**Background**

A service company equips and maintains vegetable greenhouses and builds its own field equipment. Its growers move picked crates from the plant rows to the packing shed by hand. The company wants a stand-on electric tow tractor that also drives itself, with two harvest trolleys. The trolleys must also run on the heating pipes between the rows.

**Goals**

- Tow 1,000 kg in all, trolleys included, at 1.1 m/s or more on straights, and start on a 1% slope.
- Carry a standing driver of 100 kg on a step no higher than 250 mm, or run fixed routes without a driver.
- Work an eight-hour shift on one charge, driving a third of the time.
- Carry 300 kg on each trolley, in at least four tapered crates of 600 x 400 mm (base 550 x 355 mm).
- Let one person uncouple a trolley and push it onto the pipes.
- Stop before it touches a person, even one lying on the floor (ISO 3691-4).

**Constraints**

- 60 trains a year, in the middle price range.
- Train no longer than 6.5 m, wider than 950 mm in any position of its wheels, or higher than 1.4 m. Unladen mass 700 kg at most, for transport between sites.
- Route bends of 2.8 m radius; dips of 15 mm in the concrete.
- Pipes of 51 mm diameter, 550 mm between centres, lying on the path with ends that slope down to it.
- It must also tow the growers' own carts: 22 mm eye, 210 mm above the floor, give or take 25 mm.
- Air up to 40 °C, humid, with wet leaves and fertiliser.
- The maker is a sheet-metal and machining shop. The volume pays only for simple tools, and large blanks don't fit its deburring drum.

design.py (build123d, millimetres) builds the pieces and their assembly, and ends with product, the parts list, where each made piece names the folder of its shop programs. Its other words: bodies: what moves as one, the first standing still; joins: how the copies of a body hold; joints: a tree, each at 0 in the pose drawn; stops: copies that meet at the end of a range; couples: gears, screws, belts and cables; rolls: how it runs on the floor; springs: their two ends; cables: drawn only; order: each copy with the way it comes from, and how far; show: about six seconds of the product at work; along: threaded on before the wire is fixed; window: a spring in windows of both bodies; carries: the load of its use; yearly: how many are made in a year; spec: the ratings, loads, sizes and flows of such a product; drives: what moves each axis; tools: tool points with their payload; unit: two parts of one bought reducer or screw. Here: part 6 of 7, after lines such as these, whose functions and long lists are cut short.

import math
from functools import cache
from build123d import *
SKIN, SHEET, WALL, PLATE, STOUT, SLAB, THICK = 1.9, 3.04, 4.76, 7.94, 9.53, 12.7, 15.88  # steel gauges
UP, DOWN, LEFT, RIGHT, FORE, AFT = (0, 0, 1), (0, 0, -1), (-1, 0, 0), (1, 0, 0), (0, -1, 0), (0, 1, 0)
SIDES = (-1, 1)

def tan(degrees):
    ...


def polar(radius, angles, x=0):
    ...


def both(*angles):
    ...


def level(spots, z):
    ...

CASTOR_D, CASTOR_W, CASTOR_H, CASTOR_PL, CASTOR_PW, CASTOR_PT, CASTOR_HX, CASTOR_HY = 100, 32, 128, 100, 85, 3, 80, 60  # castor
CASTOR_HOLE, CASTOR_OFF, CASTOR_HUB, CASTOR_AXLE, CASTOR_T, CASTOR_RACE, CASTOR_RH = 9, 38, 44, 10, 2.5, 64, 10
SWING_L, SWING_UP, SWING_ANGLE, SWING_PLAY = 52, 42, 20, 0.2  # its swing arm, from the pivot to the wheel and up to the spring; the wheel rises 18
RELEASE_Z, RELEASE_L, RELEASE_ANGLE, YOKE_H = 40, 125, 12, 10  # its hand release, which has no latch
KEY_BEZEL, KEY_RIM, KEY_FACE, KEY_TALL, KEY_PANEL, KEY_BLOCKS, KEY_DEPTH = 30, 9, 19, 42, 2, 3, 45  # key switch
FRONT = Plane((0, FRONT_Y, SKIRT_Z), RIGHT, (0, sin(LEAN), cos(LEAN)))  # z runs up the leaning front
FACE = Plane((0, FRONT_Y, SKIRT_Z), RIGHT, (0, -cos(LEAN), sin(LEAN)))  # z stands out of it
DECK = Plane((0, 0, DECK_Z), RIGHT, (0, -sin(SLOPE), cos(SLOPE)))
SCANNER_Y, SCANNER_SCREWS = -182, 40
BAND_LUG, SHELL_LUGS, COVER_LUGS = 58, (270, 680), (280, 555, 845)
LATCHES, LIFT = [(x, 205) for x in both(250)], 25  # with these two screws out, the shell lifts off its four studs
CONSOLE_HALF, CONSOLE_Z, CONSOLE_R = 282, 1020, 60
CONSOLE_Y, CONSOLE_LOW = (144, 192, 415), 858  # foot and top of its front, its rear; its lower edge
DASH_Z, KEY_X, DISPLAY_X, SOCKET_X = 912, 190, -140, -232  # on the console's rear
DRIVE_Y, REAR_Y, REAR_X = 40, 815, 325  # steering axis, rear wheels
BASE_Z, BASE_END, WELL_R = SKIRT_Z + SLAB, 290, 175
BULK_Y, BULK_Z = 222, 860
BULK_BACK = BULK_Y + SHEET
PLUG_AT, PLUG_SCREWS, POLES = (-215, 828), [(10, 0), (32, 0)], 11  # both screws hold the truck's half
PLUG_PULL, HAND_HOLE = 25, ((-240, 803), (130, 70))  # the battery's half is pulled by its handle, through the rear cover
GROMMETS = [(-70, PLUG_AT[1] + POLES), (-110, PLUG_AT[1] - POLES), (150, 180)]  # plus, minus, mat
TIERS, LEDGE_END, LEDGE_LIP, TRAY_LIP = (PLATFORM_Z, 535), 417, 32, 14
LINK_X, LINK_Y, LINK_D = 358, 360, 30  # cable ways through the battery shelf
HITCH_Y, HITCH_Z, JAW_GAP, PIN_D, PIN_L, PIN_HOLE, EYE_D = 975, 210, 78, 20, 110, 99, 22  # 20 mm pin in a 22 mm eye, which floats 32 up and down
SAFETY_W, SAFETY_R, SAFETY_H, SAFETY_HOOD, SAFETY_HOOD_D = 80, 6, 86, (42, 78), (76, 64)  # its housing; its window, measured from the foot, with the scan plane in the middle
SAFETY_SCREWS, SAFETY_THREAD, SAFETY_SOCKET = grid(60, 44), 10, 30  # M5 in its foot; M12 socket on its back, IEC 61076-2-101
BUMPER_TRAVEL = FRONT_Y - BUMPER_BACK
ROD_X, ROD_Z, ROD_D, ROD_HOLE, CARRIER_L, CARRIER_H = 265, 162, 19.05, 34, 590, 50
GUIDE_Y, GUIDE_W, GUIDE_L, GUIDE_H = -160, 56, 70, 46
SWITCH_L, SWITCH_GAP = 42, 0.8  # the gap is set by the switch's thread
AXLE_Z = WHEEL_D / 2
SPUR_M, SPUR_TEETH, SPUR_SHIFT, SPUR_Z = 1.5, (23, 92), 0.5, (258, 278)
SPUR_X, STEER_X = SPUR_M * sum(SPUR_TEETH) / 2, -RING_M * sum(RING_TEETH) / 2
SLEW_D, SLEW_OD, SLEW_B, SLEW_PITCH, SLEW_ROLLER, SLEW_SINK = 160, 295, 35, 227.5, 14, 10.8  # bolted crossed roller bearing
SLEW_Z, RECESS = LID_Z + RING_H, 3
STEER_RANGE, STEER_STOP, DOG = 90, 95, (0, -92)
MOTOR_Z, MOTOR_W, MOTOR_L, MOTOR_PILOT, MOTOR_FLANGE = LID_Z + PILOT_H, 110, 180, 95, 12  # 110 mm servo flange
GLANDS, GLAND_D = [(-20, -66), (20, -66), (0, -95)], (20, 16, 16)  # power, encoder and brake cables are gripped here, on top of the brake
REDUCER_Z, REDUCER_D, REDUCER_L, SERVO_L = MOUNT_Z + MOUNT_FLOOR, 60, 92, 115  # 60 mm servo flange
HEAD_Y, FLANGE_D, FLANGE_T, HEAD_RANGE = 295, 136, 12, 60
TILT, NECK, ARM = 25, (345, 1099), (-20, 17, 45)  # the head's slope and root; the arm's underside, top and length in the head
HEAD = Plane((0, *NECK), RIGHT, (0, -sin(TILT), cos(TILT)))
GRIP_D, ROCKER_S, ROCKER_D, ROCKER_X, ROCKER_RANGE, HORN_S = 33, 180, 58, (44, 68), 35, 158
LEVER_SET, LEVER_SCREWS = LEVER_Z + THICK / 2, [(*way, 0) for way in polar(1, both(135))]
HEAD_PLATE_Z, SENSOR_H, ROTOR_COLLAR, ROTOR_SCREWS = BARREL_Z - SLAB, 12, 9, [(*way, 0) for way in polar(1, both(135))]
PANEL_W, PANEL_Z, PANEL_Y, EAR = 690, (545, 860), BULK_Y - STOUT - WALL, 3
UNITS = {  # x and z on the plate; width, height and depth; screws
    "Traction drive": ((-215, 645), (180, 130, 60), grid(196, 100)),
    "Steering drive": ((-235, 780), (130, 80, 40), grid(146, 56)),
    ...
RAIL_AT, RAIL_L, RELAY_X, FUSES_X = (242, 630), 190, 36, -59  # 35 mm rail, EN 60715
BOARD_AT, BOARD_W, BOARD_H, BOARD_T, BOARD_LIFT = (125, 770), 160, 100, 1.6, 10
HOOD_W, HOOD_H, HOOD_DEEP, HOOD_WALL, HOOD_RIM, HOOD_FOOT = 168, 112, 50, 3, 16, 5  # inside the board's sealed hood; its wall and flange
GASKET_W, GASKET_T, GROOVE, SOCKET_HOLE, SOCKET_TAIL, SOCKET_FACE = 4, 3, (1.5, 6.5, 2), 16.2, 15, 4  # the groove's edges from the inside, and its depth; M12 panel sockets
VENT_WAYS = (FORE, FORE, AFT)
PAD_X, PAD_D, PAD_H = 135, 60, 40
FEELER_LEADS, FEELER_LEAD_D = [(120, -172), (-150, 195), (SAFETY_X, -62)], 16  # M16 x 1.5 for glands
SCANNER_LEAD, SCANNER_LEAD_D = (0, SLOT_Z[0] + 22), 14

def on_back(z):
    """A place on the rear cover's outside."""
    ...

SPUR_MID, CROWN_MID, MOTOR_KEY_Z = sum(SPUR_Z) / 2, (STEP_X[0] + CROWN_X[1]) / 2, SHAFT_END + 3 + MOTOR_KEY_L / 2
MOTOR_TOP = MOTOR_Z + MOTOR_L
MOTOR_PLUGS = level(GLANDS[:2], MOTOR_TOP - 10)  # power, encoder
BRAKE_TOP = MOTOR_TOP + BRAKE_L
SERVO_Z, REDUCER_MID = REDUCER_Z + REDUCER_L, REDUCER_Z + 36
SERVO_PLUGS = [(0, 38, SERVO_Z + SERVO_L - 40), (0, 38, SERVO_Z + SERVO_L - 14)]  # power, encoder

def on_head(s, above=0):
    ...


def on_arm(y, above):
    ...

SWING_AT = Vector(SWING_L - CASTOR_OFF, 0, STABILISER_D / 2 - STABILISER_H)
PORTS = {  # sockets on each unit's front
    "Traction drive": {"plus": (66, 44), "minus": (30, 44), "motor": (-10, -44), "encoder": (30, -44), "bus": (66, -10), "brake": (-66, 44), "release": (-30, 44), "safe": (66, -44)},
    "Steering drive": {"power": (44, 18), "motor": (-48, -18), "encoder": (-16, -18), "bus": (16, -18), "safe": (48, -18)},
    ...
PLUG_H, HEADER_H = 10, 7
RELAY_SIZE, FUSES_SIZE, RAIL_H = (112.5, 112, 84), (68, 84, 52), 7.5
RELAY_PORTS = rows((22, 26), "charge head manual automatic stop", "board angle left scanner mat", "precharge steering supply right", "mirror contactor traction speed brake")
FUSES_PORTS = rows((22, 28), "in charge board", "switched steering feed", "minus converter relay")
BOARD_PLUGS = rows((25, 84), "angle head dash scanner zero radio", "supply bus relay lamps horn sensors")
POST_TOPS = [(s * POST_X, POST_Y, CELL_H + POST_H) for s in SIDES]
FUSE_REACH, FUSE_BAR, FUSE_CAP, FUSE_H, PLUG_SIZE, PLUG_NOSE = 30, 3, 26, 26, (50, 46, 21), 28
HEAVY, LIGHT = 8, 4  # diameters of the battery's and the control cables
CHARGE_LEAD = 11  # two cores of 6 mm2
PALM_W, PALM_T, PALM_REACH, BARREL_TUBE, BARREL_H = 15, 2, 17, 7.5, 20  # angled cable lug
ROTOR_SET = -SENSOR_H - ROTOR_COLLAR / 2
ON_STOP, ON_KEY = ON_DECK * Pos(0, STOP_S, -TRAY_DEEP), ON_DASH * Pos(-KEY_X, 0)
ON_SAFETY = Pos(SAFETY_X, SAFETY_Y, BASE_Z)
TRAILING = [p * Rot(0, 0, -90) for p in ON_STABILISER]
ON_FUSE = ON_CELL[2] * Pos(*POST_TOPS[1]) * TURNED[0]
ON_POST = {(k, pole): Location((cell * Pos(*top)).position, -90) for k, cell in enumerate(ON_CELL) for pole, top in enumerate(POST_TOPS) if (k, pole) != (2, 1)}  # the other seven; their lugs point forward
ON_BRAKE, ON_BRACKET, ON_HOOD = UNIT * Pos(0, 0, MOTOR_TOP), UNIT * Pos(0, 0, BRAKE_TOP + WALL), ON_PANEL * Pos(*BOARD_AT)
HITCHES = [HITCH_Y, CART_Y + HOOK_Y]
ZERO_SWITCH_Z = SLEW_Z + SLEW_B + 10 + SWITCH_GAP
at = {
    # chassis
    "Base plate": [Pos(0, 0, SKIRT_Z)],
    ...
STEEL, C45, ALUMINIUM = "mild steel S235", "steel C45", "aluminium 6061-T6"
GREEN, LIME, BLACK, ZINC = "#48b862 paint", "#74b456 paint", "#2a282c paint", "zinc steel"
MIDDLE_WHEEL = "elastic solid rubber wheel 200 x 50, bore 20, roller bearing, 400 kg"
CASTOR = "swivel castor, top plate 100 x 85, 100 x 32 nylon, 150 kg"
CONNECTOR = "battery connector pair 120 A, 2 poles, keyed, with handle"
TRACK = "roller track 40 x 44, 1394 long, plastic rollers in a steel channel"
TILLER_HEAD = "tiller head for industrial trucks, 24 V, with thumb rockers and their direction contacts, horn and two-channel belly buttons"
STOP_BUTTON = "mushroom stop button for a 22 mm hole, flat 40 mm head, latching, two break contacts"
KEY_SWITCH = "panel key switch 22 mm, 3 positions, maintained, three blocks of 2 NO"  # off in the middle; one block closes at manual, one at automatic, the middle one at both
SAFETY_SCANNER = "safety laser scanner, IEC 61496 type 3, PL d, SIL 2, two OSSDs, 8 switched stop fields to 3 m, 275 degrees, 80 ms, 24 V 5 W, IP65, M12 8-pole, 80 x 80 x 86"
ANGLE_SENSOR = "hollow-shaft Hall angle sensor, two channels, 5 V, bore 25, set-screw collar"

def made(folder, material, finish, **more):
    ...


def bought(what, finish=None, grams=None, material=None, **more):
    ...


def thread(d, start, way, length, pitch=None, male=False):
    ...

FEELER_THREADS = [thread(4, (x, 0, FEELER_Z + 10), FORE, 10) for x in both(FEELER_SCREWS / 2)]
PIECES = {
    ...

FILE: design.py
    "Stop button contacts": bought(STOP_BUTTON, "grey plastic", 28, "pa6"),
    "Console": made("console", STEEL, "#1f9a4c paint"),
    "Console end": made("console_end", STEEL, "#1f9a4c paint"),
    "Console foot": made("console_foot", STEEL, "#1f9a4c paint"),
    "Console screw": bought("ISO4762 M8x20 with locking patch"),
    "Key switch head": bought(KEY_SWITCH, "black plastic", 12, "pa6", threads=[thread(22, (0, 0, -2), DOWN, 14, 1.5, True)]),
    "Key switch lock": bought(KEY_SWITCH, "chrome", 24, "zinc alloy"),
    "Key switch nut": bought(KEY_SWITCH, "grey plastic", 2.5, "pa6", threads=[thread(22, (0, 0, -KEY_PANEL), DOWN, 4.9, 1.5)]),
    "Key switch contacts": bought(KEY_SWITCH, "grey plastic", 52, "pa6"),
    "Display": bought("battery and status display with reset key, 24 V 1 W, CAN", "black plastic", 90, "PC"),
    "Charge socket": bought("charging socket 48 V 25 A, 2 poles, two pilot contacts that the plug opens, capped, with fuse", "black plastic", 70, "pa6"),
    "Dash screw": bought("ISO7380 M4x12"),
    "Dash nut": bought("ISO10511 M4"),
    "Head housing": made("head_housing", "free-cutting steel 11SMnPb30", "#222228 paint"),
    "Head shaft": made("head_shaft", C45, "steel"),
    "Column": made("column", ALUMINIUM, "#303038 paint"),
    "Flange screw": bought("ISO4762 M5x10 with locking patch"),
    "Head bearing inner ring": bought("BEARING 6005"),
    "Head bearing outer ring": bought("BEARING 6005"),
    "Angle sensor body": bought(ANGLE_SENSOR, "black paint", 55, "aluminium"),
    "Angle sensor rotor": bought(ANGLE_SENSOR, "aluminium", 22, "aluminium", threads=[thread(4, Vector(0, 0, ROTOR_SET) + Vector(way) * 12.5, way, 6) for way in ROTOR_SCREWS]),
    "Rotor set screw": bought("ISO4026 M4x6 with locking patch"),
    "Barrel screw": bought("ISO4762 M5x25 with locking patch"),
    "Barrel dowel": bought("ISO2338 4x20"),
    "Barrel diamond pin": bought("diamond locating pin, hardened, shank 3 m6 x 12, head 3.96 x 8", "steel", 1.2, "steel"),
    "Stop sleeve": bought("steel spacer sleeve 10.5 x 18 x 50, zinc-plated", ZINC, 66, "mild steel S235"),
    "Stop screw": bought("ISO4762 M10x60 with locking patch"),
    "Lever set screw": bought("dog point set screw DIN 915, M8 x 16, with locking patch", "blackened steel", 5, "alloy steel", threads=[thread(8, (0, 0, 0), DOWN, 12, male=True)]),
    "Spring pin": bought("grooved pin ISO 8740 6 x 35", ZINC, 8, "steel"),
    "Anchor pin": bought("grooved pin ISO 8740 6 x 60", ZINC, 13, "steel"),
    "Column set screw": bought("dog point set screw DIN 915, M10 x 30, with locking patch", "blackened steel", 16, "alloy steel", threads=[thread(10, (0, 0, 0), DOWN, 25, male=True)]),
    "Head body": bought(TILLER_HEAD, "#a4aac4 plastic", 900, "PA6-GF30"),
    "Head grip": bought(TILLER_HEAD, "#6e6e80 plastic", 280, "PA6-GF30"),
    "Thumb rockers": bought(TILLER_HEAD, "#e0603a plastic", 110, "pa6"),
    "Horn button": bought(TILLER_HEAD, "#e0684e plastic", 20, "pa6"),
    "Belly button": bought(TILLER_HEAD, "#d84838 plastic", 45, "pa6"),
    "Head screw": bought("ISO4762 M8x20 with locking patch"),
    "Rear cover": made("rear_cover", STEEL, "#4a4a62 paint"),
    "Rear cover screw": bought("ISO7380 M6x12"),
    "Electrical plate": made("electrical_plate", "aluminium 5052-H32", "aluminium"),
    "Sensor bracket": made("sensor_bracket", "aluminium 5052-H32", "aluminium"),
    "Panel screw": bought("ISO4762 M6x12 with locking patch"),
    "Traction drive": bought("servo drive 48 V, 45 A, peak 110 A, CAN, brake switch, safe torque off, IP54", "aluminium", 1900, "aluminium"),
    "Steering drive": bought("servo drive 48 V, 12 A, peak 36 A, CAN, safe torque off, IP54", "aluminium", 550, "aluminium"),
    "Contactor": bought("DC contactor 48 V 125 A, coil 24 V 7 W, mirror contact", "black plastic", 430, "pa6"),
    "Precharge module": bought("precharge module 48 V, relay with 47 ohm and 2 A fuse, coil 24 V", "black plastic", 110, "pa6"),
    "Converter": bought("DC-DC converter 48 V to 24 V 6 A, remote on", "aluminium", 380, "aluminium"),
    "Radio": bought("WLAN radio module 24 V 2 W", "blue plastic", 110, "ABS"),
    "Antenna": bought("self-adhesive WLAN blade antenna 2.4 and 5 GHz, 80 x 22 x 6, for plastic panels, with 0.3 m of RG174 and RP-SMA plug", "black plastic", 15, "ABS"),
    "Unit screw": bought("ISO4762 M4x8"),
    "DIN rail": bought("mounting rail EN 60715 35 x 7.5, 190 long", ZINC, 63, "steel"),
    "Safety relay": bought("modular programmable safety relay 24 V, PL e, 32 inputs, 16 outputs, 2 encoder inputs for safe speed, direction and position, coated boards", "yellow plastic", 850, "pa6"),
    "Fuse block": bought("rail fuse block 80 V, 5 ways: 30, 20, 5, 4 and 2 A, covered", "grey plastic", 190, "pa6"),
    "Board standoff": bought("hexagon standoff M3 x 10, male and female, brass", "brass", 2, "brass", threads=[thread(3, (0, 0, 0), DOWN, 6, male=True), thread(3, (0, 0, BOARD_LIFT), DOWN, 6.5)]),
    "Controller board": made("controller_board", "FR4", "green"),
    "Board screw": bought("ISO4762 M3x6"),
    "Board hood": made("board_hood", "PA12", "black plastic"),
    "Hood gasket": made("hood_gasket", "foam", "black rubber"),
    "Hood screw": bought("ISO4762 M4x10"),
    "Hood socket": bought("M12 panel socket, IP67, M16x1.5 with O-ring, with leads", "nickel", 20, "brass", threads=[thread(16, (0, 0, -1), DOWN, SOCKET_TAIL - 1, 1.5, True)]),
    "Hood nut": bought("lock nut M16x1.5, brass, nickel-plated", "nickel", 3, "brass", threads=[thread(16, (0, 0, 0), UP, 3, 1.5)]),
    "Shelf grommet": bought("nylon snap bushing for a 30 mm hole, bore 26.5, 5 mm panel", "black plastic", 3, "pa66"),
    "Scanner grommet": bought("nylon snap bushing for a 14 mm hole, bore 10.5, 2 mm panel", "black plastic", 0.8, "pa66"),
    "Floor gland": bought("GLAND M16", "black plastic"),
    "Grommet": bought("nylon snap bushing for a 20 mm hole, bore 16.5, 3 mm panel", "black plastic", 1.6, "pa66"),
    "Battery": bought("gel battery 12 V 100 Ah, 330 x 172 x 220", "dark grey plastic", 31000, "ABS", threads=[thread(8, p, DOWN, 12) for p in POST_TOPS]),
    "Battery packing": bought("self-adhesive EPDM sponge strip 10 x 4, 140 long", "black rubber", 1, "foam"),
    "Main fuse": bought("battery terminal fuse 58 V 100 A in a covered holder", "#a03020 plastic", 120, "pa6"),
    "Post screw": bought("ISO4762 M8x12"),
    "Fuse cover": bought("insulating boot for a battery terminal fuse and its post, EPDM", "red rubber", 18, "rubber EPDM"),
    "Cable lug": bought("tube cable lug 16 mm2, M8, angled 90 degrees", "tin", 7, "copper, tinned"),
    "Lug bolt": bought("ISO4017 M8x12"),
    "Terminal boot": bought("insulating boot for an M8 battery post with angled lug, 16 mm2, EPDM", "black rubber", 9, "rubber EPDM"),
    "Tie rod": bought("ROD M8x270"),
    "Tie nut": bought("ISO7040 M8"),
    "Battery socket": bought(CONNECTOR, "blue plastic", 95, "PC"),
    "Battery plug": bought(CONNECTOR, "blue plastic", 130, "PC"),
    "Plug screw": bought("ISO4762 M4x30"),
    "Horn": bought("sounder 24 V 4 W, 95 dB", "black plastic", 120, "ABS"),
    "Horn screw": bought("ISO4762 M6x12 with locking patch"),
    "Presence mat": bought("pressure-sensitive safety mat 420 x 360, 24 V, four-wire", "black rubber", 1900, "rubber"),
    "Mat screw": bought("ISO7380 M5x10"),
    "Guide sensor": bought("magnetic guide sensor, 16 points, 24 V, CAN", "black plastic", 180, "ABS", threads=FEELER_THREADS),
    "Tag reader": bought("RFID tag reader 24 V, CAN", "blue plastic", 170, "ABS", threads=FEELER_THREADS),
    "Sensor bracket screw": bought("ISO4762 M6x16 with locking patch"),
    "Sensor screw": bought("ISO4762 M4x12"),
    "Safety scanner": bought(SAFETY_SCANNER, "yellow paint", 600, "aluminium", threads=[thread(5, p, DOWN, SAFETY_THREAD) for p in level(SAFETY_SCREWS, 0)]),
    "Scanner bracket": made("scanner_bracket", STEEL, ZINC),
    "Safety scanner screw": bought("ISO4762 M5x12 with locking patch"),
    "Scanner bracket screw": bought("ISO4762 M6x12 with locking patch"),
    "Left side tube": made("left_side_tube", STEEL, LIME),
    "Right side tube": made("right_side_tube", STEEL, LIME),
    "End tube": made("end_tube", STEEL, LIME),
    "Front beam": made("front_beam", STEEL, LIME),
    "Step beam": made("step_beam", STEEL, LIME),
    "Side lip": made("side_lip", STEEL, LIME),
    "Cross tube": made("cross_tube", STEEL, LIME),
    "Spine tube": made("spine_tube", STEEL, LIME),
    "Outrigger": made("outrigger", STEEL, LIME),
    "Outrigger web": made("outrigger_web", STEEL, LIME),
    "Castor seat": made("castor_seat", STEEL, LIME),
    "Axle hanger": made("axle_hanger", STEEL, LIME),
    "Pipe axle": made("pipe_axle", STEEL, LIME),
    "Socket": made("socket", STEEL, LIME),
    "Drawbar": made("drawbar", STEEL, LIME),
    "Hook plate": made("hook_plate", STEEL, LIME),
    "Bolt sleeve": made("bolt_sleeve", STEEL, LIME),
    "Wheel plate": made("wheel_plate", STEEL, LIME),
    "Stub axle": made("stub_axle", STEEL, LIME),
    "Vent plug": bought("hole plug 13 mm, domed head, panel 0.8 to 3.2", "white plastic", 0.7, "pa66"),
    "Castor plate": bought(CASTOR, ZINC, 295, "zinc steel"),
    "Castor fork": bought(CASTOR, ZINC, 304, "zinc steel"),
    "Castor wheel": bought(CASTOR, "#f0e8e0 plastic", 169, "pa6"),
    "Castor bolt": bought("ISO4017 M8x12 with locking patch"),
    "Wheel plate bolt": bought("ISO4017 M10x80"),
    "Bolt washer": bought("ISO7089 M10"),
    "Nut washer": bought("ISO7089 M10"),
    "Wheel plate nut": bought("ISO7040 M10"),
    "Middle wheel centre": bought(MIDDLE_WHEEL, "#8a8c98 plastic", 357, "pa6"),
    "Middle wheel bearing": bought(MIDDLE_WHEEL, "grey plastic", 80, "pa6"),
    "Middle wheel tread": bought(MIDDLE_WHEEL, "#44424a rubber", 716, "rubber"),
    "Middle wheel washer": made("middle_wheel_washer", STEEL, LIME),
    "Middle wheel screw": bought("ISO4017 M10x20 with locking patch"),
    "Pipe roller": made("pipe_roller", "acetal (POM)", "#4c4a4e plastic"),
    "Roller bearing inner ring": bought("BEARING 6004"),
    "Roller bearing outer ring": bought("BEARING 6004"),
    "Support ring": bought("support ring 20 x 28 x 2, DIN 988, zinc-plated", ZINC, 4.7, "spring steel"),
    "Roller spacer": made("roller_spacer", STEEL, "steel"),
    "Roller washer": bought("heavy washer DIN 6340 M8 x 23 x 4, hardened, zinc-plated", ZINC, 11, "steel C45"),
    "Roller cap": made("roller_cap", STEEL, LIME),
    "Roller screw": bought("ISO4017 M8x20 with locking patch"),
    "Track channel": bought(TRACK, "#66666e paint", 1400, "galvanised steel"),
    "Track rollers": bought(TRACK, "#e0a828 plastic", 450, "ABS"),
    "Track screw": bought("TAPPING 4.8x13"),
    "End plate": made("end_plate", STEEL, "#504e58 paint"),
    "Bridge plate": made("bridge_plate", STEEL, "#504e58 paint"),
    "End plate screw": bought("TAPPING 4.8x13", "blackened steel"),
    "Left hoop": made("left_hoop", STEEL, "#8c8890 paint"),
    "Right hoop": made("right_hoop", STEEL, "#8c8890 paint"),
    "Socket bolt": bought("ISO4017 M6x40"),
    "Socket nut": bought("ISO7040 M6"),
    "Hoop plug": bought("tube end plug or cap, plug for tube dia. 25 x 1-2.5", "black plastic", 2.9, "polyethylene"),
    "Rack pad": bought("rubber buffer mount 60 x 40 M8, two tapped steel plates", "black rubber", 170, "rubber", threads=[thread(8, (0, 0, 0), UP, 12), thread(8, (0, 0, PAD_H), DOWN, 12)]),
    "Lower pad screw": bought("ISO7380 M8x12 with locking patch"),
    "Upper pad screw": bought("ISO7380 M8x12 with locking patch"),
    "Rack side": made("rack_side", STEEL, LIME),
    "Rack end": made("rack_end", STEEL, LIME),
    "Rack bearer": made("rack_bearer", STEEL, LIME),
    "Rack cheek": made("rack_cheek", STEEL, LIME),
    "Rack keeper": made("rack_keeper", STEEL, LIME),
    "Rack shelf": made("rack_shelf", STEEL, LIME),
    "Backstop": made("backstop", STEEL, "#585e62 paint"),
    "Backstop panel": made("backstop_panel", "ABS", "#585e62 plastic"),
    "Backstop screw": bought("ISO7380 M5x12"),
    "Backstop nut": bought("ISO7040 M5"),
}


def copies(names):
    """Every copy of these pieces; a name with its number stands for that copy alone."""
    return [c for name in names.split(", ") for c in ([f"{name}-{k + 1}" for k in range(len(at[name]))] if name in at else [name])]


def share(names, k, of=2):
    """The copies that belong to the kth of several like units."""
    return [c for name in names.split(", ") for c in copies(name)[k * len(at[name]) // of:(k + 1) * len(at[name]) // of]]


def hinge(name, on, point, axis, **more):
    return {"name": name, "type": "hinge", "on": on, "moves": name, "at": list(point), "axis": list(axis), **more}


def place(name, k=0):
    return tuple(at[name][k].position)


HANDS, TROLLEYS = ("left", "right"), ("first trolley", "second trolley")
FRAME = ("Left side tube, Right side tube, End tube, Front beam, Step beam, Side lip, Cross tube, Spine tube, Outrigger, Outrigger web, Castor seat, Axle hanger, Pipe axle, Socket, Drawbar, Hook plate, Bolt sleeve, Vent plug, "
         "Castor plate, Castor bolt, Wheel plate, Stub axle, Bolt washer, Nut washer, Wheel plate bolt, Wheel plate nut, Middle wheel washer, Middle wheel screw, Track channel, Track rollers, "
         "Support ring, Roller bearing inner ring, Roller spacer, Roller washer, Roller cap, Roller screw, "
         "Track screw, End plate, End plate screw, Left hoop, Right hoop, Hoop plug, Bridge plate, Socket bolt, Socket nut, Rack pad, Lower pad screw, Upper pad screw, Rack side, Rack end, Rack bearer, "
         "Rack cheek, Rack keeper, Rack shelf, Backstop, Backstop panel, Backstop screw, Backstop nut")
BODIES = {
    "chassis": ["Base plate-1"],
    "steering": copies("Gear case, Case lid, Case cover, Shaft seal, Cover seal, Oil plug, Cover screw, Wheel bearing cup, Cover bearing cup, Cup shim, Lower bearing outer ring, Pinion bearing outer ring, "
                       "Lid shim, Case dowel, Case diamond pin, Case screw, Traction motor case, Motor screw, Brake body, Brake plate, Brake leads, Brake lever spring, Brake screw, Cable bracket, Power gland, Signal gland, "
                       "Slewing inner ring, Steering ring, Inner ring screw, Lid screw, Steering dog"),
    "traction": copies("Wheel shaft, Wheel bearing cone, Cover bearing cone, Crown shim, Hub shim, Crown wheel, Crown key, Crown circlip, Drive wheel centre, Drive wheel tread, Wheel bolt"),
    "bevel shaft": copies("Bevel pinion, Lower bearing inner ring, Pinion bearing inner ring, Pinion shim, Pinion spacer, Spur wheel, Spur key-1, Spur circlip"),
    "traction rotor": copies("Traction motor rotor, Motor pinion, Motor key, Motor washer, Motor end screw, Brake disc, Spur key-2"),
    "steering pinion": copies("Reducer output, Steering pinion, Pinion key-1, Pinion washer, Pinion screw"),
    "steering rotor": copies("Reducer input, Steering motor rotor, Pinion key-2"),
    "brake release": copies("Brake lever"), "battery plug": copies("Battery plug"),
    **{f"{hand} stabiliser": share("Stabiliser fork, Stabiliser spring", k) for k, hand in enumerate(HANDS)},
    **{f"{hand} stabiliser arm": share("Stabiliser arm", k) for k, hand in enumerate(HANDS)},
    **{f"{hand} stabiliser wheel": share("Stabiliser wheel", k) for k, hand in enumerate(HANDS)},
    **{f"{hand} rear wheel": share("Rear wheel centre, Rear wheel tread", k) for k, hand in enumerate(HANDS)},
    "bumper": copies("Bumper, Bumper carrier, Bumper rod, Rod flag, Rod screw"),
    "head": copies("Head shaft, Head bearing inner ring, Bearing shim, Angle sensor rotor, Rotor set screw, Head lever, Lever set screw, Spring pin, Column, Column set screw, Head body, Head grip, Horn button, Belly button, Head screw"),
    "throttle": copies("Thumb rockers"), "key": copies("Key switch lock"), "stop button": copies("Stop button head"),
    **{trolley: share(FRAME, k) for k, trolley in enumerate(TROLLEYS)},
    **{f"hitch pin {k + 1}": share("Hitch pin, Hitch washer, Hitch clip", k) for k in range(2)},
    **{f"castor {k + 1}": share("Castor fork", k, 8) for k in range(8)},
    **{f"castor wheel {k + 1}": share("Castor wheel", k, 8) for k in range(8)},
    **{f"middle wheel {k + 1}": share("Middle wheel centre, Middle wheel tread, Middle wheel bearing", k, 4) for k in range(4)},
    **{f"pipe roller {k + 1}": share("Pipe roller, Roller bearing outer ring", k, 8) for k in range(8)},
}

HITCH_RANGES = (51, 60)  # until the frames meet; each eye also floats on its pin and tilts 9 degrees

JOINTS = [
    hinge("steering", "chassis", (0, DRIVE_Y, SLEW_Z + SLEW_B / 2), UP, range=both(STEER_RANGE)),
    hinge("traction", "steering", (0, DRIVE_Y, AXLE_Z), RIGHT),
    hinge("bevel shaft", "steering", (SPUR_X, DRIVE_Y, SPUR_MID), UP),
    hinge("traction rotor", "steering", (0, DRIVE_Y, MOTOR_Z), UP),
    hinge("steering pinion", "chassis", (STEER_X, DRIVE_Y, REDUCER_Z), UP),
    hinge("steering rotor", "chassis", (STEER_X, DRIVE_Y, SERVO_Z), UP),
    *[hinge(f"{hand} rear wheel", "chassis", place("Rear wheel centre", k), RIGHT) for k, hand in enumerate(HANDS)],
    *[hinge(f"{hand} stabiliser", "chassis", place("Stabiliser fork", k), UP) for k, hand in enumerate(HANDS)],
    *[hinge(f"{hand} stabiliser arm", f"{hand} stabiliser", (p * Pos(SWING_AT)).position, RIGHT, range=[0, SWING_ANGLE]) for p, hand in zip(TRAILING, HANDS)],
    *[hinge(f"{hand} stabiliser wheel", f"{hand} stabiliser arm", (p * Pos(SWING_AT - Vector(SWING_L, 0))).position, RIGHT) for p, hand in zip(TRAILING, HANDS)],
    hinge("brake release", "steering", (0, DRIVE_Y, MOTOR_TOP + RELEASE_Z), AFT, range=[0, RELEASE_ANGLE]),
    {"name": "battery plug", "type": "slide", "on": "chassis", "moves": "battery plug", "at": list((at["Battery plug"][0] * Pos(0, 0, PLUG_SIZE[2] / 2)).position), "axis": list(LEFT), "range": [0, PLUG_PULL],
     "comes_out": True, "holds_by": ["Battery socket-1", "Battery plug-1"]},
    {"name": "bumper", "type": "slide", "on": "chassis", "moves": "bumper", "at": [0, GUIDE_Y, ROD_Z], "axis": list(AFT), "range": [0, BUMPER_TRAVEL]},
    hinge("head", "chassis", (0, HEAD_Y, CONSOLE_Z), UP, range=both(HEAD_RANGE)),
    hinge("throttle", "head", (0, *on_head(ROCKER_S)), RIGHT, range=both(ROCKER_RANGE), holds_by=["Head body-1", "Thumb rockers-1"]),  # their own spring centres them
    hinge("key", "chassis", place("Key switch lock"), AFT, range=both(45), holds_by=["Key switch head-1", "Key switch lock-1"]),
    {"name": "stop button", "type": "slide", "on": "chassis", "moves": "stop button", "at": list(place("Stop button head")), "axis": list(-DECK.z_dir), "range": [0, 5],
     "holds_by": ["Stop button body-1", "Stop button head-1"]},
    *[hinge(trolley, ahead, (0, y, HITCH_Z), UP, range=both(swing), slack=True) for trolley, ahead, y, swing in zip(TROLLEYS, ("chassis", TROLLEYS[0]), HITCHES, HITCH_RANGES)],
    *[hinge(f"hitch pin {k + 1}", ahead, (0, y, HITCH_Z), UP, slack=True) for k, (ahead, y) in enumerate(zip(("chassis", TROLLEYS[0]), HITCHES))],
    *[hinge(f"castor {k + 1}", TROLLEYS[k // 4], place("Castor fork", k), UP) for k in range(8)],
    *[hinge(f"castor wheel {k + 1}", f"castor {k + 1}", (at["Castor wheel"][k] * Pos(-CASTOR_OFF, 0, CASTOR_D / 2 - CASTOR_H)).position, RIGHT) for k in range(8)],
    *[hinge(f"middle wheel {k + 1}", TROLLEYS[k // 2], place("Middle wheel centre", k), RIGHT) for k in range(4)],
    *[hinge(f"pipe roller {k + 1}", TROLLEYS[k // 4], place("Pipe roller", k), RIGHT) for k in range(8)],
]


def joins(how, *pairs):
    """Shares the copies of the first name out among those of the second, in turn."""
    return [[a, copies(second)[k % len(copies(second))], how] for first, second in pairs for k, a in enumerate(copies(first))]


def cart_joins(how, k, *pairs):
    return [join for first, second in pairs for join in joins(how, (", ".join(share(first, k)), ", ".join(share(second, k))))]


SIDE_TUBES = "Left side tube, Right side tube"
JOINS = [
    *joins("weld", ("Side wall, Upright, Bulkhead", "Base plate"), ("Side wall, Panel lug, Plug pad, Platform, Battery shelf", "Bulkhead"), ("Side wall, Platform rib, Stringer, Fork pad", "Platform"),
           ("Battery tray", "Platform, Battery shelf"), ("Side wall, Stringer", "Platform rib"), ("Side wall", "Battery shelf"), ("Side wall, Cable hanger, Console spacer", "Top plate"), ("Pillar, Cover lug", "Side wall"), ("Hitch jaw", "Hitch plate"),
           ("Fork cheek-1, Fork cheek-3, Fork cheek-2, Fork cheek-4", "Fork plate"), ("Scanner tray, Upper band, Band lug", "Lower band"), ("Scanner tray", "Upper band"), ("Shell lug", "Front shell"),
           ("Console end", "Console"), ("Console foot", "Console end"), ("Stub axle", "Wheel plate")),
    *[join for k in range(2) for join in cart_joins(
        "weld", k, ("End tube", "Left side tube"), ("End tube", "Right side tube"), ("Cross tube, Front beam, Step beam", "Left side tube"), ("Cross tube, Front beam, Step beam", "Right side tube"),
        ("End tube, Cross tube", "Spine tube"), ("Side lip, Outrigger, Axle hanger, Socket, Bolt sleeve", SIDE_TUBES), ("Outrigger web, Castor seat", "Outrigger"),
        ("Bridge plate", "Left hoop"), ("Bridge plate", "Right hoop"), ("Rack end, Rack cheek, Rack keeper", "Rack side"))],
    *joins("weld", *[(f"Axle hanger-{k + 1}", f"Pipe axle-{k // 2 + 1}") for k in range(8)], *[(f"End tube-{2 * k + 1}, Front beam-{k + 1}", f"Drawbar-{k + 1}") for k in range(2)], ("End tube-1, End tube-3", "Front beam"),
           *[(f"Hook plate-{2 * k + 1}", f"End tube-{2 * k + 2}") for k in range(2)], *[(f"Hook plate-{2 * k + 2}", f"Step beam-{2 * k + 2}") for k in range(2)],
           *[(f"Rack end-{k + 1}", f"Rack side-{(k ^ 1) + 1}") for k in range(4)],
           *[(", ".join(share("Rack side", k // 2)), f"Rack bearer-{k + 1}") for k in range(4)], *[(", ".join(share("Rack side", k)), f"Rack shelf-{k + 1}") for k in range(2)]),
    *joins("press", ("Wheel bearing cone, Cover bearing cone", "Wheel shaft"), ("Wheel bearing cup, Shaft seal, Case dowel, Case diamond pin", "Gear case"),
           ("Lower bearing inner ring, Pinion bearing inner ring", "Bevel pinion"), ("Head bearing inner ring", "Head shaft"), ("Head bearing outer ring", "Head housing"),
           ("Anchor pin, Barrel dowel, Barrel diamond pin", "Head plate"), ("Spring pin", "Head lever"), ("Guide bush", "Bumper guide, Tail guide"), ("Terminal boot", "Cable lug"), ("Fuse cover", "Main fuse"),
           *[(", ".join(share("Roller bearing outer ring", k, 8)), f"Pipe roller-{k + 1}") for k in range(8)]),
    *[join for k in range(2) for join in cart_joins("press", k, ("Hoop plug", "Left hoop, Right hoop"))],
    *joins("snap", ("Grommet", "Bulkhead"), ("Shelf grommet", "Battery shelf, Battery shelf, Cable hanger"), ("Scanner grommet", "Scanner tray"),
           ("Vent plug", "Cross tube"), ("Safety relay, Fuse block", "DIN rail"), ("Crown circlip", "Wheel shaft"), ("Spur circlip", "Bevel pinion"),
           ("Key switch contacts", "Key switch head")),
    *joins("glue", ("Name plate", "Front shell"), ("Backstop panel", "Backstop"), ("Hood gasket", "Board hood"), ("Antenna", "Deck"), ("Deck", "Top plate")),  # the deck lies on beads of elastic adhesive, drawn without thickness
    *joins("glue", *[(", ".join(share("Battery packing", k, 4)), f"Battery-{k + 1}") for k in range(4)]),
    *joins("overmould", ("Bumper", "Bumper carrier")),
]


# ---------------------------------------------------------------- order of assembly
def put(names, way=None, travel=60, **more):
    step = {"put": copies(names) if isinstance(names, str) else names}
    return {**step, "from": list(way), "travel": travel, **more} if way is not None else {**step, **more}


def each(names, ways, travel=60):
    """One step for each way; the copies take the ways in turn."""
    names = copies(names) if isinstance(names, str) else names
    return [put(names[k::len(ways)], way, travel) for k, way in enumerate(ways)]


def group(name, steps, way=None, travel=60, **more):
    return [{"group": name, "steps": steps}, put(["@" + name], way, travel, **more)]


def path(*moves):
    return [list(Vector(way) * length) for way, length in moves]


OUT, IN = (LEFT, RIGHT), (RIGHT, LEFT)
OFF_DECK, OFF_FACE, OFF_HEAD = DECK.z_dir, FACE.z_dir, HEAD.z_dir
ROTOR_KEY = Vector(*polar(1, [180 / SPUR_TEETH[0]])[0])
INTO_TRAY = path((UP, TRAY_LIP + 2), (AFT, 300), (UP, 60), (AFT, 400))
FUSE_STEPS = [put("Main fuse", UP, 30), put("Post screw", UP, 30), put("Fuse cover", UP, 50)]

CHASSIS = [
    put("Base plate"), put("Upright", UP), put("Bulkhead", UP), put("Panel lug", FORE), put("Plug pad", AFT), put("Platform", AFT), put("Platform rib", DOWN, 100), put("Stringer", DOWN, 100),
    put("Fork pad", DOWN, 100), put("Battery tray-1", UP), put("Battery shelf", AFT), put("Battery tray-2", UP),
    *each("Side wall", OUT), put("Pillar", OFF_FACE), *group("top plate", [put("Top plate"), put("Cable hanger", -OFF_DECK), put("Console spacer", OFF_DECK)], OFF_DECK, 200), put("Cover lug", AFT),
    *[step for k, hand in enumerate(HANDS) for step in (
        *group(f"{hand} fork", [put(share("Fork plate", k)), put(share("Fork cheek", k), DOWN)], DOWN, 100), put(share("Fork bolt", k), DOWN, 200),
        put(share("Rear wheel centre, Rear wheel tread, Rear wheel bearings", k), DOWN, 160), put(share("Rear axle", k), OUT[k], 120), put(share("Rear axle nut", k), IN[k], 40))],
    put("Stabiliser shim", DOWN), *[put(share("Stabiliser plate, Stabiliser fork, Stabiliser arm, Stabiliser spring, Stabiliser wheel", k), DOWN) for k in range(2)],
    *[put(copies("Stabiliser bolt")[k::2], path=path((DOWN, 17), (way, 60))) for k, way in enumerate((FORE, AFT))],
    *group("hitch", [put("Hitch plate"), put("Hitch jaw", AFT)], AFT), put("Hitch bolt", AFT, 120), put("Hitch nut", FORE, 40),
]
GEARBOX = [
    put("Gear case"), put("Wheel bearing cup, Wheel bearing cone", RIGHT, 120), put("Shaft seal", LEFT, 30), put("Wheel shaft", LEFT, 150), put("Crown shim", RIGHT, 120), put("Crown key", path=path((UP, 8), (RIGHT, 120))),
    put("Crown wheel", RIGHT, 120), put("Hub shim", RIGHT, 80), put("Crown circlip", RIGHT, 80), put("Cover bearing cup, Cover bearing cone", RIGHT, 40),
    *group("pinion shaft", [put("Bevel pinion"), put("Pinion shim", UP, 120), put("Lower bearing inner ring, Lower bearing outer ring", UP, 120), put("Pinion spacer", UP, 100), put("Spur key-1", RIGHT, 20),
                            put("Spur wheel", UP), put("Pinion bearing inner ring, Pinion bearing outer ring", UP, 30), put("Spur circlip", UP, 20)], UP, 140),
    *group("cover", [put("Case cover"), put("Cup shim", LEFT, 30), put("Cover seal", LEFT, 20)], RIGHT, 40), put("Cover screw", RIGHT, 30), put("Oil plug", RIGHT, 30),
    put("Case dowel, Case diamond pin", UP, 40), put("Lid shim", UP, 20), put("Case lid", UP, 40), put("Case screw", UP, 50), put("Drive wheel centre, Drive wheel tread", LEFT, 80), put("Wheel bolt", LEFT, 60),
]
DRIVE_UNIT = [
    put("Drive shelf"), put("Slewing outer ring, Slewing inner ring", DOWN), put("Outer ring screw", DOWN), put("Steering dog", UP, 40), put("Steering ring", DOWN), put("Inner ring screw", DOWN),
    put("Reducer mount", LEFT, 140), put("Mount screw", UP), put("Reducer housing, Reducer output, Reducer input", UP, 100), put("Reducer screw", DOWN),
    put("Pinion key-1", path=path((RIGHT, 4), (DOWN, 40))), put("Steering pinion", DOWN, 40), put("Pinion washer", DOWN, 20), put("Pinion screw", DOWN, 30),
    put("Pinion guard", DOWN), put("Guard screw", DOWN),
    *group("steering motor", [put("Steering motor case, Steering motor rotor"), put("Pinion key-2", RIGHT, 40)], UP), put("Servo screw", UP, 140),
    *group("gearbox", GEARBOX, DOWN), put("Lid screw", DOWN, 300),
    *group("traction motor", [put("Traction motor case, Traction motor rotor"), put("Motor key", ROTOR_KEY, 20), put("Motor pinion", DOWN), put("Motor washer", DOWN, 20),
                              put("Motor end screw", DOWN, 30), put("Spur key-2", ROTOR_KEY, 20)], UP, 250),
    put("Motor screw", UP, 240), put("Brake body, Brake plate, Brake disc, Brake leads, Brake lever, Brake lever spring", UP),
    put("Switch bracket", UP, 200), put("Bracket screw", UP, 40), put("Proximity switch-1", UP, 200), put("Switch nut-1", UP, 200),
    put("Cable bracket", UP), put("Brake screw", UP, 80), put("Power gland, Signal gland", UP, 30),
]
ELECTRICS = [
    put("Electrical plate"), put(", ".join(UNITS) + ", DIN rail, Board standoff", FORE, 30), put("Unit screw", FORE, 100), put("Safety relay, Fuse block", FORE, 30), put("Controller board", FORE, 100),
    put("Board screw", FORE, 100), *group("hood", [put("Board hood"), put("Hood socket", FORE, 30), put("Hood nut", AFT), put("Hood gasket", AFT, 20)], FORE), put("Hood screw", FORE, 100),
]
CONSOLE_STEPS = [
    put("Console"), *each("Console end", OUT), put("Console foot", -OFF_DECK, 120),
    put("Key switch head, Key switch lock", AFT), put("Key switch nut", FORE), put("Key switch contacts", FORE), put("Display, Charge socket", AFT), put("Dash screw", AFT, 30), put("Dash nut", FORE),
    *group("head bearing", [
        put("Head housing"),
        *group("head shaft", [put("Head shaft"), put(share("Head bearing inner ring, Head bearing outer ring", 0), DOWN, 70), put("Bearing shim", UP, 70),
                              put(share("Head bearing inner ring, Head bearing outer ring", 1), UP, 70)], DOWN, 120),
    ], UP, 110),
    put("Flange screw", DOWN, 180),
    *group("head plate", [put("Head plate"), put("Anchor pin", DOWN, 60), put("Barrel dowel, Barrel diamond pin", UP, 30)], DOWN, 120),
    put("Angle sensor body, Angle sensor rotor", DOWN, 120), *each("Rotor set screw", ROTOR_SCREWS, 20), put("Barrel screw", DOWN, 120), put("Stop sleeve", DOWN, 120), put("Stop screw", DOWN, 120),
    put("Centring spring", DOWN, 80), *group("head lever", [put("Head lever"), put("Spring pin", UP, 40)], DOWN, 100), *each("Lever set screw", LEVER_SCREWS, 20),
    put("Column", UP), *each("Column set screw", OUT, 40), put("Head body, Head grip, Thumb rockers, Horn button, Belly button", HEAD.y_dir, 80), put("Head screw", -OFF_HEAD, 30),
]
TRACTOR = [
    *CHASSIS, put("Grommet-1, Grommet-2", AFT, 260), put("Grommet-3", path=path((AFT, 120), (DOWN, 160))), put("Shelf grommet-1, Shelf grommet-2", path=path((UP, 70), (AFT, 200))), put("Shelf grommet-3", UP, 30), put("Floor gland", UP, 30),
    *group("electrics", ELECTRICS, path=path((FORE, 20), (DOWN, 160), (FORE, 450))), put("Panel screw", path=path((FORE, 100), (DOWN, 100), (FORE, 400))),
    *[step for k, hand in enumerate(HANDS) for step in (
        *group(f"{hand} guide", [put(share("Bumper guide", k)), put(copies("Guide bush")[k:k + 1], FORE, 30)], UP),
        *group(f"{hand} tail guide", [put(share("Tail guide", k)), put(copies("Guide bush")[k + 2:k + 3], AFT, 30), put(f"Proximity switch-{k + 2}", FORE), put(f"Switch nut-{k + 2}", FORE, 30)], UP))],
    put("Guide screw, Tail guide screw", UP, 80),
    *group("safety scanner", [put("Safety scanner"), put("Scanner bracket", UP, 20), put("Safety scanner screw", UP, 30)], FORE, 130), put("Scanner bracket screw", UP, 30),
    *group("drive unit", DRIVE_UNIT, path=path((UP, 150), (FORE, 500))), put("Shelf bolt", UP), put("Shelf nut", DOWN, 40),
    put("Horn", path=path((UP, 100), (LEFT, 20), (FORE, 400))), put("Horn screw", path=path((UP, 100), (FORE, 400))),
    *group("guide sensor", [put("Sensor bracket-1"), put("Guide sensor", AFT, 30), put(share("Sensor screw", 0), FORE, 30)], DOWN, 140),
    *group("tag reader", [put("Sensor bracket-2"), put("Tag reader", FORE, 30), put(share("Sensor screw", 1), AFT, 30)], DOWN, 140), put("Sensor bracket screw", DOWN, 140),
    *group("band", [put("Lower band"), put("Upper band", UP, 20), put("Scanner tray", AFT, 140), put("Band lug", -OFF_FACE), put("Scanner grommet", FORE, 120),
                     put("Scanner base, Scanner head", FORE, 80), put("Scanner screw", DOWN, 120)], OFF_FACE, 140),
    *[put(share("Band screw", k), path=path((-OFF_FACE, 30), (FRONT.z_dir, 320), (way, 60), (FORE, 300))) for k, way in enumerate(IN)],
    *group("bumper", [put("Bumper carrier"), put("Bumper", AFT, in_place="poured"), put("Bumper rod", AFT, 240), put("Bumper spring", AFT, 320)], FORE, 330),
    *[put(share(name, k), path=path((AFT, 20), (way, 60), (UP, 330), (FORE, 400))) for name in ("Rod flag", "Rod screw") for k, way in enumerate(OUT)],
    *group("deck", [put("Deck"), put("Stop button body, Stop button head", OFF_DECK), put("Stop button nut", -OFF_DECK), put("Stop button contacts", -OFF_DECK), put("Antenna", -OFF_DECK)], OFF_DECK, 100),
    *group("console", CONSOLE_STEPS, UP, 150), put("Console screw", path=path((-OFF_DECK, 22), (AFT, 70), (DOWN, 150), (AFT, 200))),
    put("Battery socket, Battery plug", path=path((AFT, 20), (DOWN, 60), (AFT, 260))), put("Plug screw", AFT, 220),
    *group("front", [put("Front shell"), put("Shell lug", -OFF_FACE), put("Shell stud", -OFF_FACE), put("Lamp", -OFF_FACE, 120), put("Lamp strip", OFF_FACE, 30), put("Lamp screw", -OFF_FACE, 120),
                     put("Name plate", OFF_FACE, 30)], path=path((FRONT.z_dir, LIFT), (OFF_FACE, 160))), put("Shell screw", OFF_FACE, 30),
    *[put(copies("Tie rod")[k::2], path=path((UP, 20), (way, 6), (AFT, 200))) for k, way in enumerate(IN)],
    put(copies("Tie nut")[4:6], path=path((DOWN, 20), (AFT, 40), (DOWN, 100))), put(copies("Tie nut")[6:], path=path((DOWN, 40), (AFT, 200))),
    *[step for k in range(4) for step in group(f"battery {k + 1}", [put(f"Battery-{k + 1}"), put(share("Battery packing", k, 4), DOWN, 20), *(FUSE_STEPS if k == 2 else [])], path=INTO_TRAY)],
    put("Battery clamp", path=path((UP, 35), (AFT, 200))), put(copies("Tie nut")[:4], path=path((UP, 16), (AFT, 200))),
    put("Cable lug", path=path((UP, 10), (AFT, 250))), put("Lug bolt", path=path((UP, 20), (AFT, 250))),
    put(copies("Terminal boot")[:4], path=path((UP, 36), (RIGHT, 35), (DOWN, 30), (AFT, 200))), put(copies("Terminal boot")[4:], path=path((UP, 36), (AFT, 250))),
    put("Rear cover", path=path((AFT, 200), (UP, 100), (AFT, 400))), *[put(share("Rear cover screw", k, 3), on_back(z).z_axis.direction, 30) for k, z in enumerate(COVER_LUGS)], put("Presence mat", UP), put("Mat screw", UP, 30),
]


def trolley(k):
    its, name = lambda names: share(names, k), TROLLEYS[k]
    castors = [put(share("Castor plate, Castor fork, Castor wheel", 4 * k + n, 8), DOWN) for n in range(4)]
    middle = [step for n, way in zip((2 * k, 2 * k + 1), OUT) for step in (
        *group(f"stub axle {n + 1}", [put(share("Wheel plate", n, 4)), put(share("Stub axle", n, 4), way, 30)], way), put(share("Bolt washer", n, 4), way), put(share("Wheel plate bolt", n, 4), way, 90),
        put(share("Nut washer", n, 4), -Vector(way), 30), put(share("Wheel plate nut", n, 4), -Vector(way), 30), put(share("Middle wheel centre, Middle wheel tread, Middle wheel bearing", n, 4), way, 80))]
    rack = [put(its("Rack side")[:1]), *each(its("Rack end"), (FORE, AFT)), put(its("Rack side")[1:], RIGHT), put(its("Rack bearer"), DOWN), put(its("Rack cheek"), DOWN), *each(its("Rack keeper"), OUT),
            put(its("Rack shelf"), UP), put(its("Backstop"), UP), put(its("Backstop panel"), FORE), put(its("Backstop screw"), UP, 140), put(its("Backstop nut"), DOWN)]
    bearing = lambda n: share("Roller bearing inner ring, Roller bearing outer ring", n, 16)
    rollers = [step for n, way in zip(range(4 * k, 4 * k + 4), OUT * 2) for step in group(
        f"roller {n + 1}", [put(share("Pipe roller", n, 8)), put(bearing(2 * n), -Vector(way), 30), put(share("Roller spacer", n, 8), way, 80), put(bearing(2 * n + 1), way, 30)], way, 160)]
    hoops = [put(its("Left hoop")), put(its("Bridge plate"), RIGHT), put(its("Right hoop"), RIGHT), put(its("Hoop plug"), DOWN)]
    return [
        put(its("Left side tube")), put(its("Cross tube"), RIGHT), put(its("Spine tube"), UP), *each(its("End tube"), (FORE, AFT)), put(its("Right side tube"), RIGHT),
        put(its("Bolt sleeve"), LEFT), put(its("Front beam, Step beam"), UP), put(its("Side lip"), UP), *each(its("Outrigger"), OUT, 160), put(its("Outrigger web"), DOWN), put(its("Castor seat"), DOWN), put(its("Axle hanger"), DOWN),
        put(its("Pipe axle"), LEFT, 700), *each(its("Socket"), OUT), put(its("Drawbar"), FORE), put(its("Hook plate"), AFT), *each(its("Vent plug"), VENT_WAYS, 30),
        *each(its("Support ring"), OUT, 160), *rollers, *each(its("Roller washer"), OUT), *each(its("Roller cap"), OUT), *each(its("Roller screw"), OUT), *castors,
        *[put([bolt for n, bolt in enumerate(its("Castor bolt")) if n // 2 % 2 == side], path=path((DOWN, 13), (way, 60))) for side, way in enumerate(OUT)],
        *middle, *each(its("Middle wheel washer"), OUT), *each(its("Middle wheel screw"), OUT),
        *[put(share("Track channel, Track rollers", 3 * k + n, 6), UP, 80) for n in range(3)], put(its("Track screw"), UP, 80), put(its("End plate"), UP), put(its("End plate screw"), UP, 30),
        *group(f"{name} hoops", hoops, UP, 140), put(its("Socket bolt"), FORE),
        *[put([nut for n, nut in enumerate(its("Socket nut")) if n // 2 % 2 == side], path=path((AFT, 12), (way, 100))) for side, way in enumerate(OUT)],
        put(its("Rack pad"), UP), put(its("Lower pad screw"), DOWN, 40),
        *group(f"{name} rack", rack, UP, 80), put(its("Upper pad screw"), UP),
    ]


ORDER = TRACTOR + [step for k in range(2) for step in (*group(TROLLEYS[k], trolley(k), AFT, 300), put(share("Hitch pin", k), UP, 130), put(share("Hitch washer", k), DOWN), put(share("Hitch clip", k), LEFT, 100))]

# ---------------------------------------------------------------- cables
# Rails: 48 V, 100 A from four 12 V blocks in series, in 16 mm2; neither pole touches the frame. From the lower left post it rises 12 V a block: along the lower tier, up, and back along the turned upper tier.
# The main fuse sits on the last plus post; boots cover all eight posts. Behind it the plug cuts off everything, the charge socket too (25 A, 6 mm2), which hangs on the fuse block's 30 A way.
# Behind the contactor 48 V feeds the traction drive (45 A, peak 110 A) and, over the fuse block's 20 A way, the steering drive (12 A, peak 36 A, 2.5 mm2). The precharge module fills their capacitors before it closes.
# Ahead of the contactor the 5 A way feeds the converter, which the key's middle block turns on. Its 24 V, 6 A feeds the board (2 A way) and the safety relay (4 A way). 5 V and 3.3 V are made on the board.
# Traction motor (6 mm2): traction drive. Steering motor: steering drive. Both drives: CAN from the board. Each encoder's cable is split at its drive's socket, and goes on to the relay's speed or angle input.
# The relay uses 23 of its 32 inputs. On two channels: stop button, the safety scanner's two OSSDs, each bumper switch, mat (a broken lead counts as a rider), belly button, the rockers' reverse contact, key at manual, key at automatic,
# and the charge socket's pilots. On one: the contactor's mirror contact, and the board's run and reset. Both modes or neither, an open pilot, or a run signal that stops pulsing at 10 Hz forbid travel.
# It uses 13 of its 16 outputs: contactor, precharge, safe torque off of each drive, the brake's supply, which runs through the traction drive's brake switch, so either can apply it,
# two antivalent pairs that pick the safety scanner's field, and four states for the board (safe, mat, automatic, charging). It won't reset on a welded contactor.
# Safety scanner: one shielded lead of eight cores to the relay, for 24 V from the relay's 4 A way, 0 V, both OSSDs and both pairs. A body in the field, a soiled window or a fault turns both OSSDs off.
# The relay alone picks the stop field, from the speed and angle that it measures: 2.2 m ahead of the bumper at 1.29 m/s, 0.7 m at 0.6 m/s, and the shortest, 0.2 m, only up to 0.15 m/s,
# from which the train stops within the bumper's travel and foam. The small scanner in the slot takes its 24 V from the board, and its warning field, 4 m ahead, tells the board to slow down in time.
# In a bend the unbraked trolleys would push the light tail aside in a stop. So past 3 degrees of steering, and for 6 m after, the relay trips above 0.6 m/s, in both modes; the board slows before it steers further.
# With the key at manual and the rockers held in reverse the relay bridges bumper and safety scanner, as long as it measures reverse travel of 0.15 m/s at most.
# At each start the traction drive pulls against the shut brake with 6 N m, and the relay allows travel only if the encoder stands still. To push a dead truck, the front shell comes off and a helper holds the brake's lever down.
# The board works out both hitch angles from the path driven, and with trolleys coupled eases the steering before the frames meet. It switches lamps and horn to ground, and the relay's run and reset inputs to +24 V.
# Its inputs: both channels of the angle sensor, zero switch, warning field, the relay's four states, and the throttle, 0.5 to 4.5 V, which counts only while the forward or reverse contact agrees.
# Display, guide sensor, tag reader and radio: its 24 V and CAN. Each reaches it by a sealed socket in the hood. The antenna's coaxial lead plugs into the radio's RP-SMA socket.
def cable(d, *corners, finish="black rubber", moving=None):
    """A cable along these corners, bent to a radius of 3.6 diameters. moving: (body, n) if the first n corners ride on that body."""
    points = [Vector(c) for c in corners]
    bodies = [moving[0] if moving and k < moving[1] else "chassis" for k in range(len(points))]
    ways = [(b - a).normalized() for a, b in zip(points, points[1:])]
    through = [(bodies[0], points[0], ways[0])]
    for body, p, a, b in zip(bodies[1:], points[1:], ways, ways[1:]):
        reach = 3.6 * d * tan(a.get_angle(b) / 2)
        through += [(body, p - a * reach, a), (body, p + b * reach, b)] if reach > 0.5 else [(body, p, a)]
    through.append((bodies[-1], points[-1], ways[-1]))
    return {"d": d, "finish": finish, "through": [[body, [round(v, 2) for v in p], [round(v, 4) for v in way]] for body, p, way in through]}


def port(unit, name):
    if unit in UNITS:
        (x, z), (u, v), depth = UNITS[unit][0], PORTS[unit][name], UNITS[unit][1][2] + PLUG_H
    elif unit == "Board":
        (x, z), (u, v), depth = BOARD_AT, BOARD_PLUGS[name], HOOD_DEEP + HOOD_WALL + SOCKET_FACE
    else:
        shift, size, ports = (RELAY_X, RELAY_SIZE, RELAY_PORTS) if unit == "Safety relay" else (FUSES_X, FUSES_SIZE, FUSES_PORTS)
        (x, z), (u, v), depth = (RAIL_AT[0] + shift, RAIL_AT[1]), ports[name], 1 + size[2] + PLUG_H
    return x + u, PANEL_Y - depth, z + v


def into(unit, name, y):
    """The last two corners of a cable that comes to a socket from the plane y."""
    x, _, z = socket = port(unit, name)
    return (x, y, z), socket


def jumper(d, first, second, y, finish="black rubber"):
    return cable(d, *into(*first, y)[::-1], *into(*second, y), finish=finish)


def post(battery, pole):
    """The mouth of its lug. Pole 0 is minus, 1 is plus."""
    return (ON_POST[battery, pole] * Pos(PALM_REACH, 0, BARREL_H)).position


def moved(point, *moves):
    """The point, and the corners that these moves lead to."""
    corners = [Vector(point)]
    for way, length in moves:
        corners.append(corners[-1] + Vector(way) * length)
    return corners


def steered(d, k, lead, offset, top, *tail, **more):
    """From the steered unit through its gland, and in a free loop 0.7 m long to the hanger: 130 degrees a metre at full lock."""
    gland, (x, y), grow = on_unit((*GLANDS[k], BRAKE_TOP + 50)), offset, 11 * k
    far, high, low = LOOP_X - grow, LOOP_Z[1] + grow, LOOP_Z[0] - grow / 2
    return cable(d, *lead, gland, (*gland[:2], high), (far, gland[1] + 15, high), (far, DRIVE_Y + y - 15, low), (x, DRIVE_Y + y, low), (x, DRIVE_Y + y, top), *tail, moving=("steering", len(lead) + 1), **more)


RED, RISE = "red rubber", 35
LOOP_X, LOOP_Z, OVER_BULK, PILOT_X = -175, (600, 710), BULK_Z + 10, SOCKET_X - 9
POLE_Y, PLUG_BACK, PLUG_LEFT = BULK_BACK + STOUT + PLUG_SIZE[2] / 2, BULK_BACK + STOUT + PLUG_SIZE[2], PLUG_AT[0] - PLUG_SIZE[0]
PLUS_Z, MINUS_Z, UPPER, LOWER = GROMMETS[0][1], GROMMETS[1][1], post(2, 0).Z + RISE, post(0, 0).Z + RISE
FUSE_OUT = (ON_FUSE * Pos(-FUSE_REACH, FUSE_CAP / 2, FUSE_H / 2)).position
on_unit = lambda point, x=0: (point[0] + x, point[1] + DRIVE_Y, point[2])
from_head = lambda x: [(x, *on_head(ARM[2] + 30, 1)), (x, *on_arm(HEAD_Y, 1)), (x, HEAD_Y, 1000), (x, HEAD_Y, OVER_BULK)]
from_key = lambda x, z: moved((KEY_X + x, CONSOLE_Y[2] - KEY_DEPTH, DASH_Z + z), (FORE, 30))
from_scanner = lambda x, y: [(x, SCANNER_Y + 25, SCANNER_LEAD[1]), (x, y, SCANNER_LEAD[1]), (320, y, SCANNER_LEAD[1]), (320, y, 600)]
from_switch = lambda k: [*moved((at["Proximity switch"][k + 1] * Pos(0, 0, SWITCH_L)).position, (FORE, 45)), (SIDES[k] * 312, -40, 240), (SIDES[k] * 312, -40, 480)]
CABLES = [
    # batteries
    *[cable(HEAVY, *moved(post(a, 1), (UP, RISE)), *moved(post(b, 0), (UP, RISE))[::-1]) for a, b in ((0, 1), (3, 2))],
    cable(HEAVY, *moved(post(1, 1), (UP, RISE)), (LINK_X, LINK_Y, LOWER), (LINK_X, LINK_Y, UPPER), *moved(post(3, 0), (UP, RISE))[::-1]),
    cable(HEAVY, (PLUG_LEFT, POLE_Y, MINUS_Z), (-LINK_X, POLE_Y, MINUS_Z), (-LINK_X, LINK_Y, MINUS_Z), (-LINK_X, LINK_Y, LOWER), *moved(post(0, 0), (UP, RISE))[::-1], moving=("battery plug", 1)),
    cable(HEAVY, (PLUG_LEFT, POLE_Y, PLUS_Z), (-340, POLE_Y, PLUS_Z), (-340, LINK_Y, PLUS_Z + 6), *moved(FUSE_OUT, (AFT, LINK_Y - FUSE_OUT.Y))[::-1], finish=RED, moving=("battery plug", 1)),
    cable(HEAVY, (PLUG_AT[0] + 36, PLUG_BACK, PLUS_Z), (PLUG_AT[0] + 36, 305, PLUS_Z), (GROMMETS[0][0], 305, PLUS_Z), (GROMMETS[0][0], 105, PLUS_Z), *into("Contactor", "in", 105), finish=RED),
    cable(HEAVY, (PLUG_AT[0] + 36, PLUG_BACK, MINUS_Z), (PLUG_AT[0] + 36, 290, MINUS_Z), (GROMMETS[1][0], 290, MINUS_Z), (GROMMETS[1][0], 100, MINUS_Z), *into("Traction drive", "minus", 100)),
    cable(CHARGE_LEAD, *moved((SOCKET_X, CONSOLE_Y[2] - 28, DASH_Z), (FORE, 40)), (SOCKET_X, 250, OVER_BULK + 8), (SOCKET_X, 112, OVER_BULK), (230, 112, BULK_Z), *into("Fuse block", "charge", 60)),
    # on the electrical plate
    jumper(HEAVY, ("Contactor", "out"), ("Traction drive", "plus"), 105, RED), jumper(HEAVY, ("Contactor", "in"), ("Fuse block", "in"), 104, RED),
    jumper(HEAVY, ("Contactor", "out"), ("Fuse block", "switched"), 96, RED), jumper(HEAVY, ("Traction drive", "minus"), ("Fuse block", "minus"), 86),
    *[jumper(LIGHT, ("Contactor", end), ("Precharge module", end), 120, RED) for end in ("in", "out")],
    jumper(HEAVY, ("Fuse block", "steering"), ("Steering drive", "power"), 76), jumper(5, ("Fuse block", "converter"), ("Converter", "in"), 110), jumper(5, ("Converter", "out"), ("Fuse block", "feed"), 124),
    jumper(5, ("Fuse block", "board"), ("Board", "supply"), 124), jumper(LIGHT, ("Fuse block", "relay"), ("Safety relay", "supply"), 96), jumper(LIGHT, ("Safety relay", "board"), ("Board", "relay"), 90),
    jumper(LIGHT, ("Safety relay", "brake"), ("Traction drive", "release"), 68), jumper(LIGHT, ("Safety relay", "contactor"), ("Contactor", "coil"), 90),
    jumper(LIGHT, ("Safety relay", "mirror"), ("Contactor", "mirror"), 94), jumper(LIGHT, ("Safety relay", "precharge"), ("Precharge module", "on"), 97),
    jumper(LIGHT, ("Safety relay", "traction"), ("Traction drive", "safe"), 80), jumper(LIGHT, ("Safety relay", "steering"), ("Steering drive", "safe"), 86),
    jumper(LIGHT, ("Board", "bus"), ("Traction drive", "bus"), 116), jumper(LIGHT, ("Traction drive", "bus"), ("Steering drive", "bus"), 120), jumper(LIGHT, ("Board", "radio"), ("Radio", "bus"), 132),
    *[cable(LIGHT, *[(ON_HOOD * Pos(*spot, z)).position for z in (HOOD_DEEP + HOOD_WALL - SOCKET_TAIL, BOARD_LIFT + BOARD_T + HEADER_H)]) for spot in BOARD_PLUGS.values()],
    # the motors
    steered(13, 0, [on_unit(MOTOR_PLUGS[0])], (-5, 0), 800, (-225, DRIVE_Y, 800), (-225, DRIVE_Y, 601), port("Traction drive", "motor"), finish="orange rubber"),
    steered(6, 1, [on_unit(MOTOR_PLUGS[1])], (6, 3), 820, (-185, 62, 820), *into("Traction drive", "encoder", 62), finish="green rubber"),
    steered(5, 2, [on_unit((0, y, MOTOR_TOP + 29)) for y in (-66.2, GLANDS[2][1])], (6, -4), 832, (-281, 20, 832), *into("Traction drive", "brake", 20)),

    cable(7, *moved(on_unit(SERVO_PLUGS[0], STEER_X), (AFT, 36)), (-320, 114, SERVO_PLUGS[0][2]), (-320, 114, 700), *into("Steering drive", "motor", 114), finish="orange rubber"),
    cable(5, *moved(on_unit(SERVO_PLUGS[1], STEER_X), (AFT, 24)), (-305, 96, SERVO_PLUGS[1][2]), (-305, 96, 690), *into("Steering drive", "encoder", 96), finish="green rubber"),
    cable(LIGHT, *moved(on_unit((*DOG, ZERO_SWITCH_Z + SWITCH_L)), (UP, 15), (FORE, 40), (RIGHT, 160)), *into("Board", "zero", -92)),
    # stop circuit
    cable(5, *moved((ON_STOP * Pos(0, 0, -47)).position, (-OFF_DECK, 40)), (266, -20, 770), *into("Safety relay", "stop", -20)),
    cable(6, (ON_SAFETY * Pos(0, SAFETY_W / 2 + PLUG_H, -SAFETY_SOCKET)).position, (*FEELER_LEADS[2], BASE_Z - SAFETY_SOCKET), (*FEELER_LEADS[2], 200), (212, -138, 200), (212, -138, 570), *into("Safety relay", "scanner", -60)),
    cable(LIGHT, *from_switch(0), (-280, -125, 530), (250, -125, 530), *into("Safety relay", "left", -40)), cable(LIGHT, *from_switch(1), *into("Safety relay", "right", -40)),
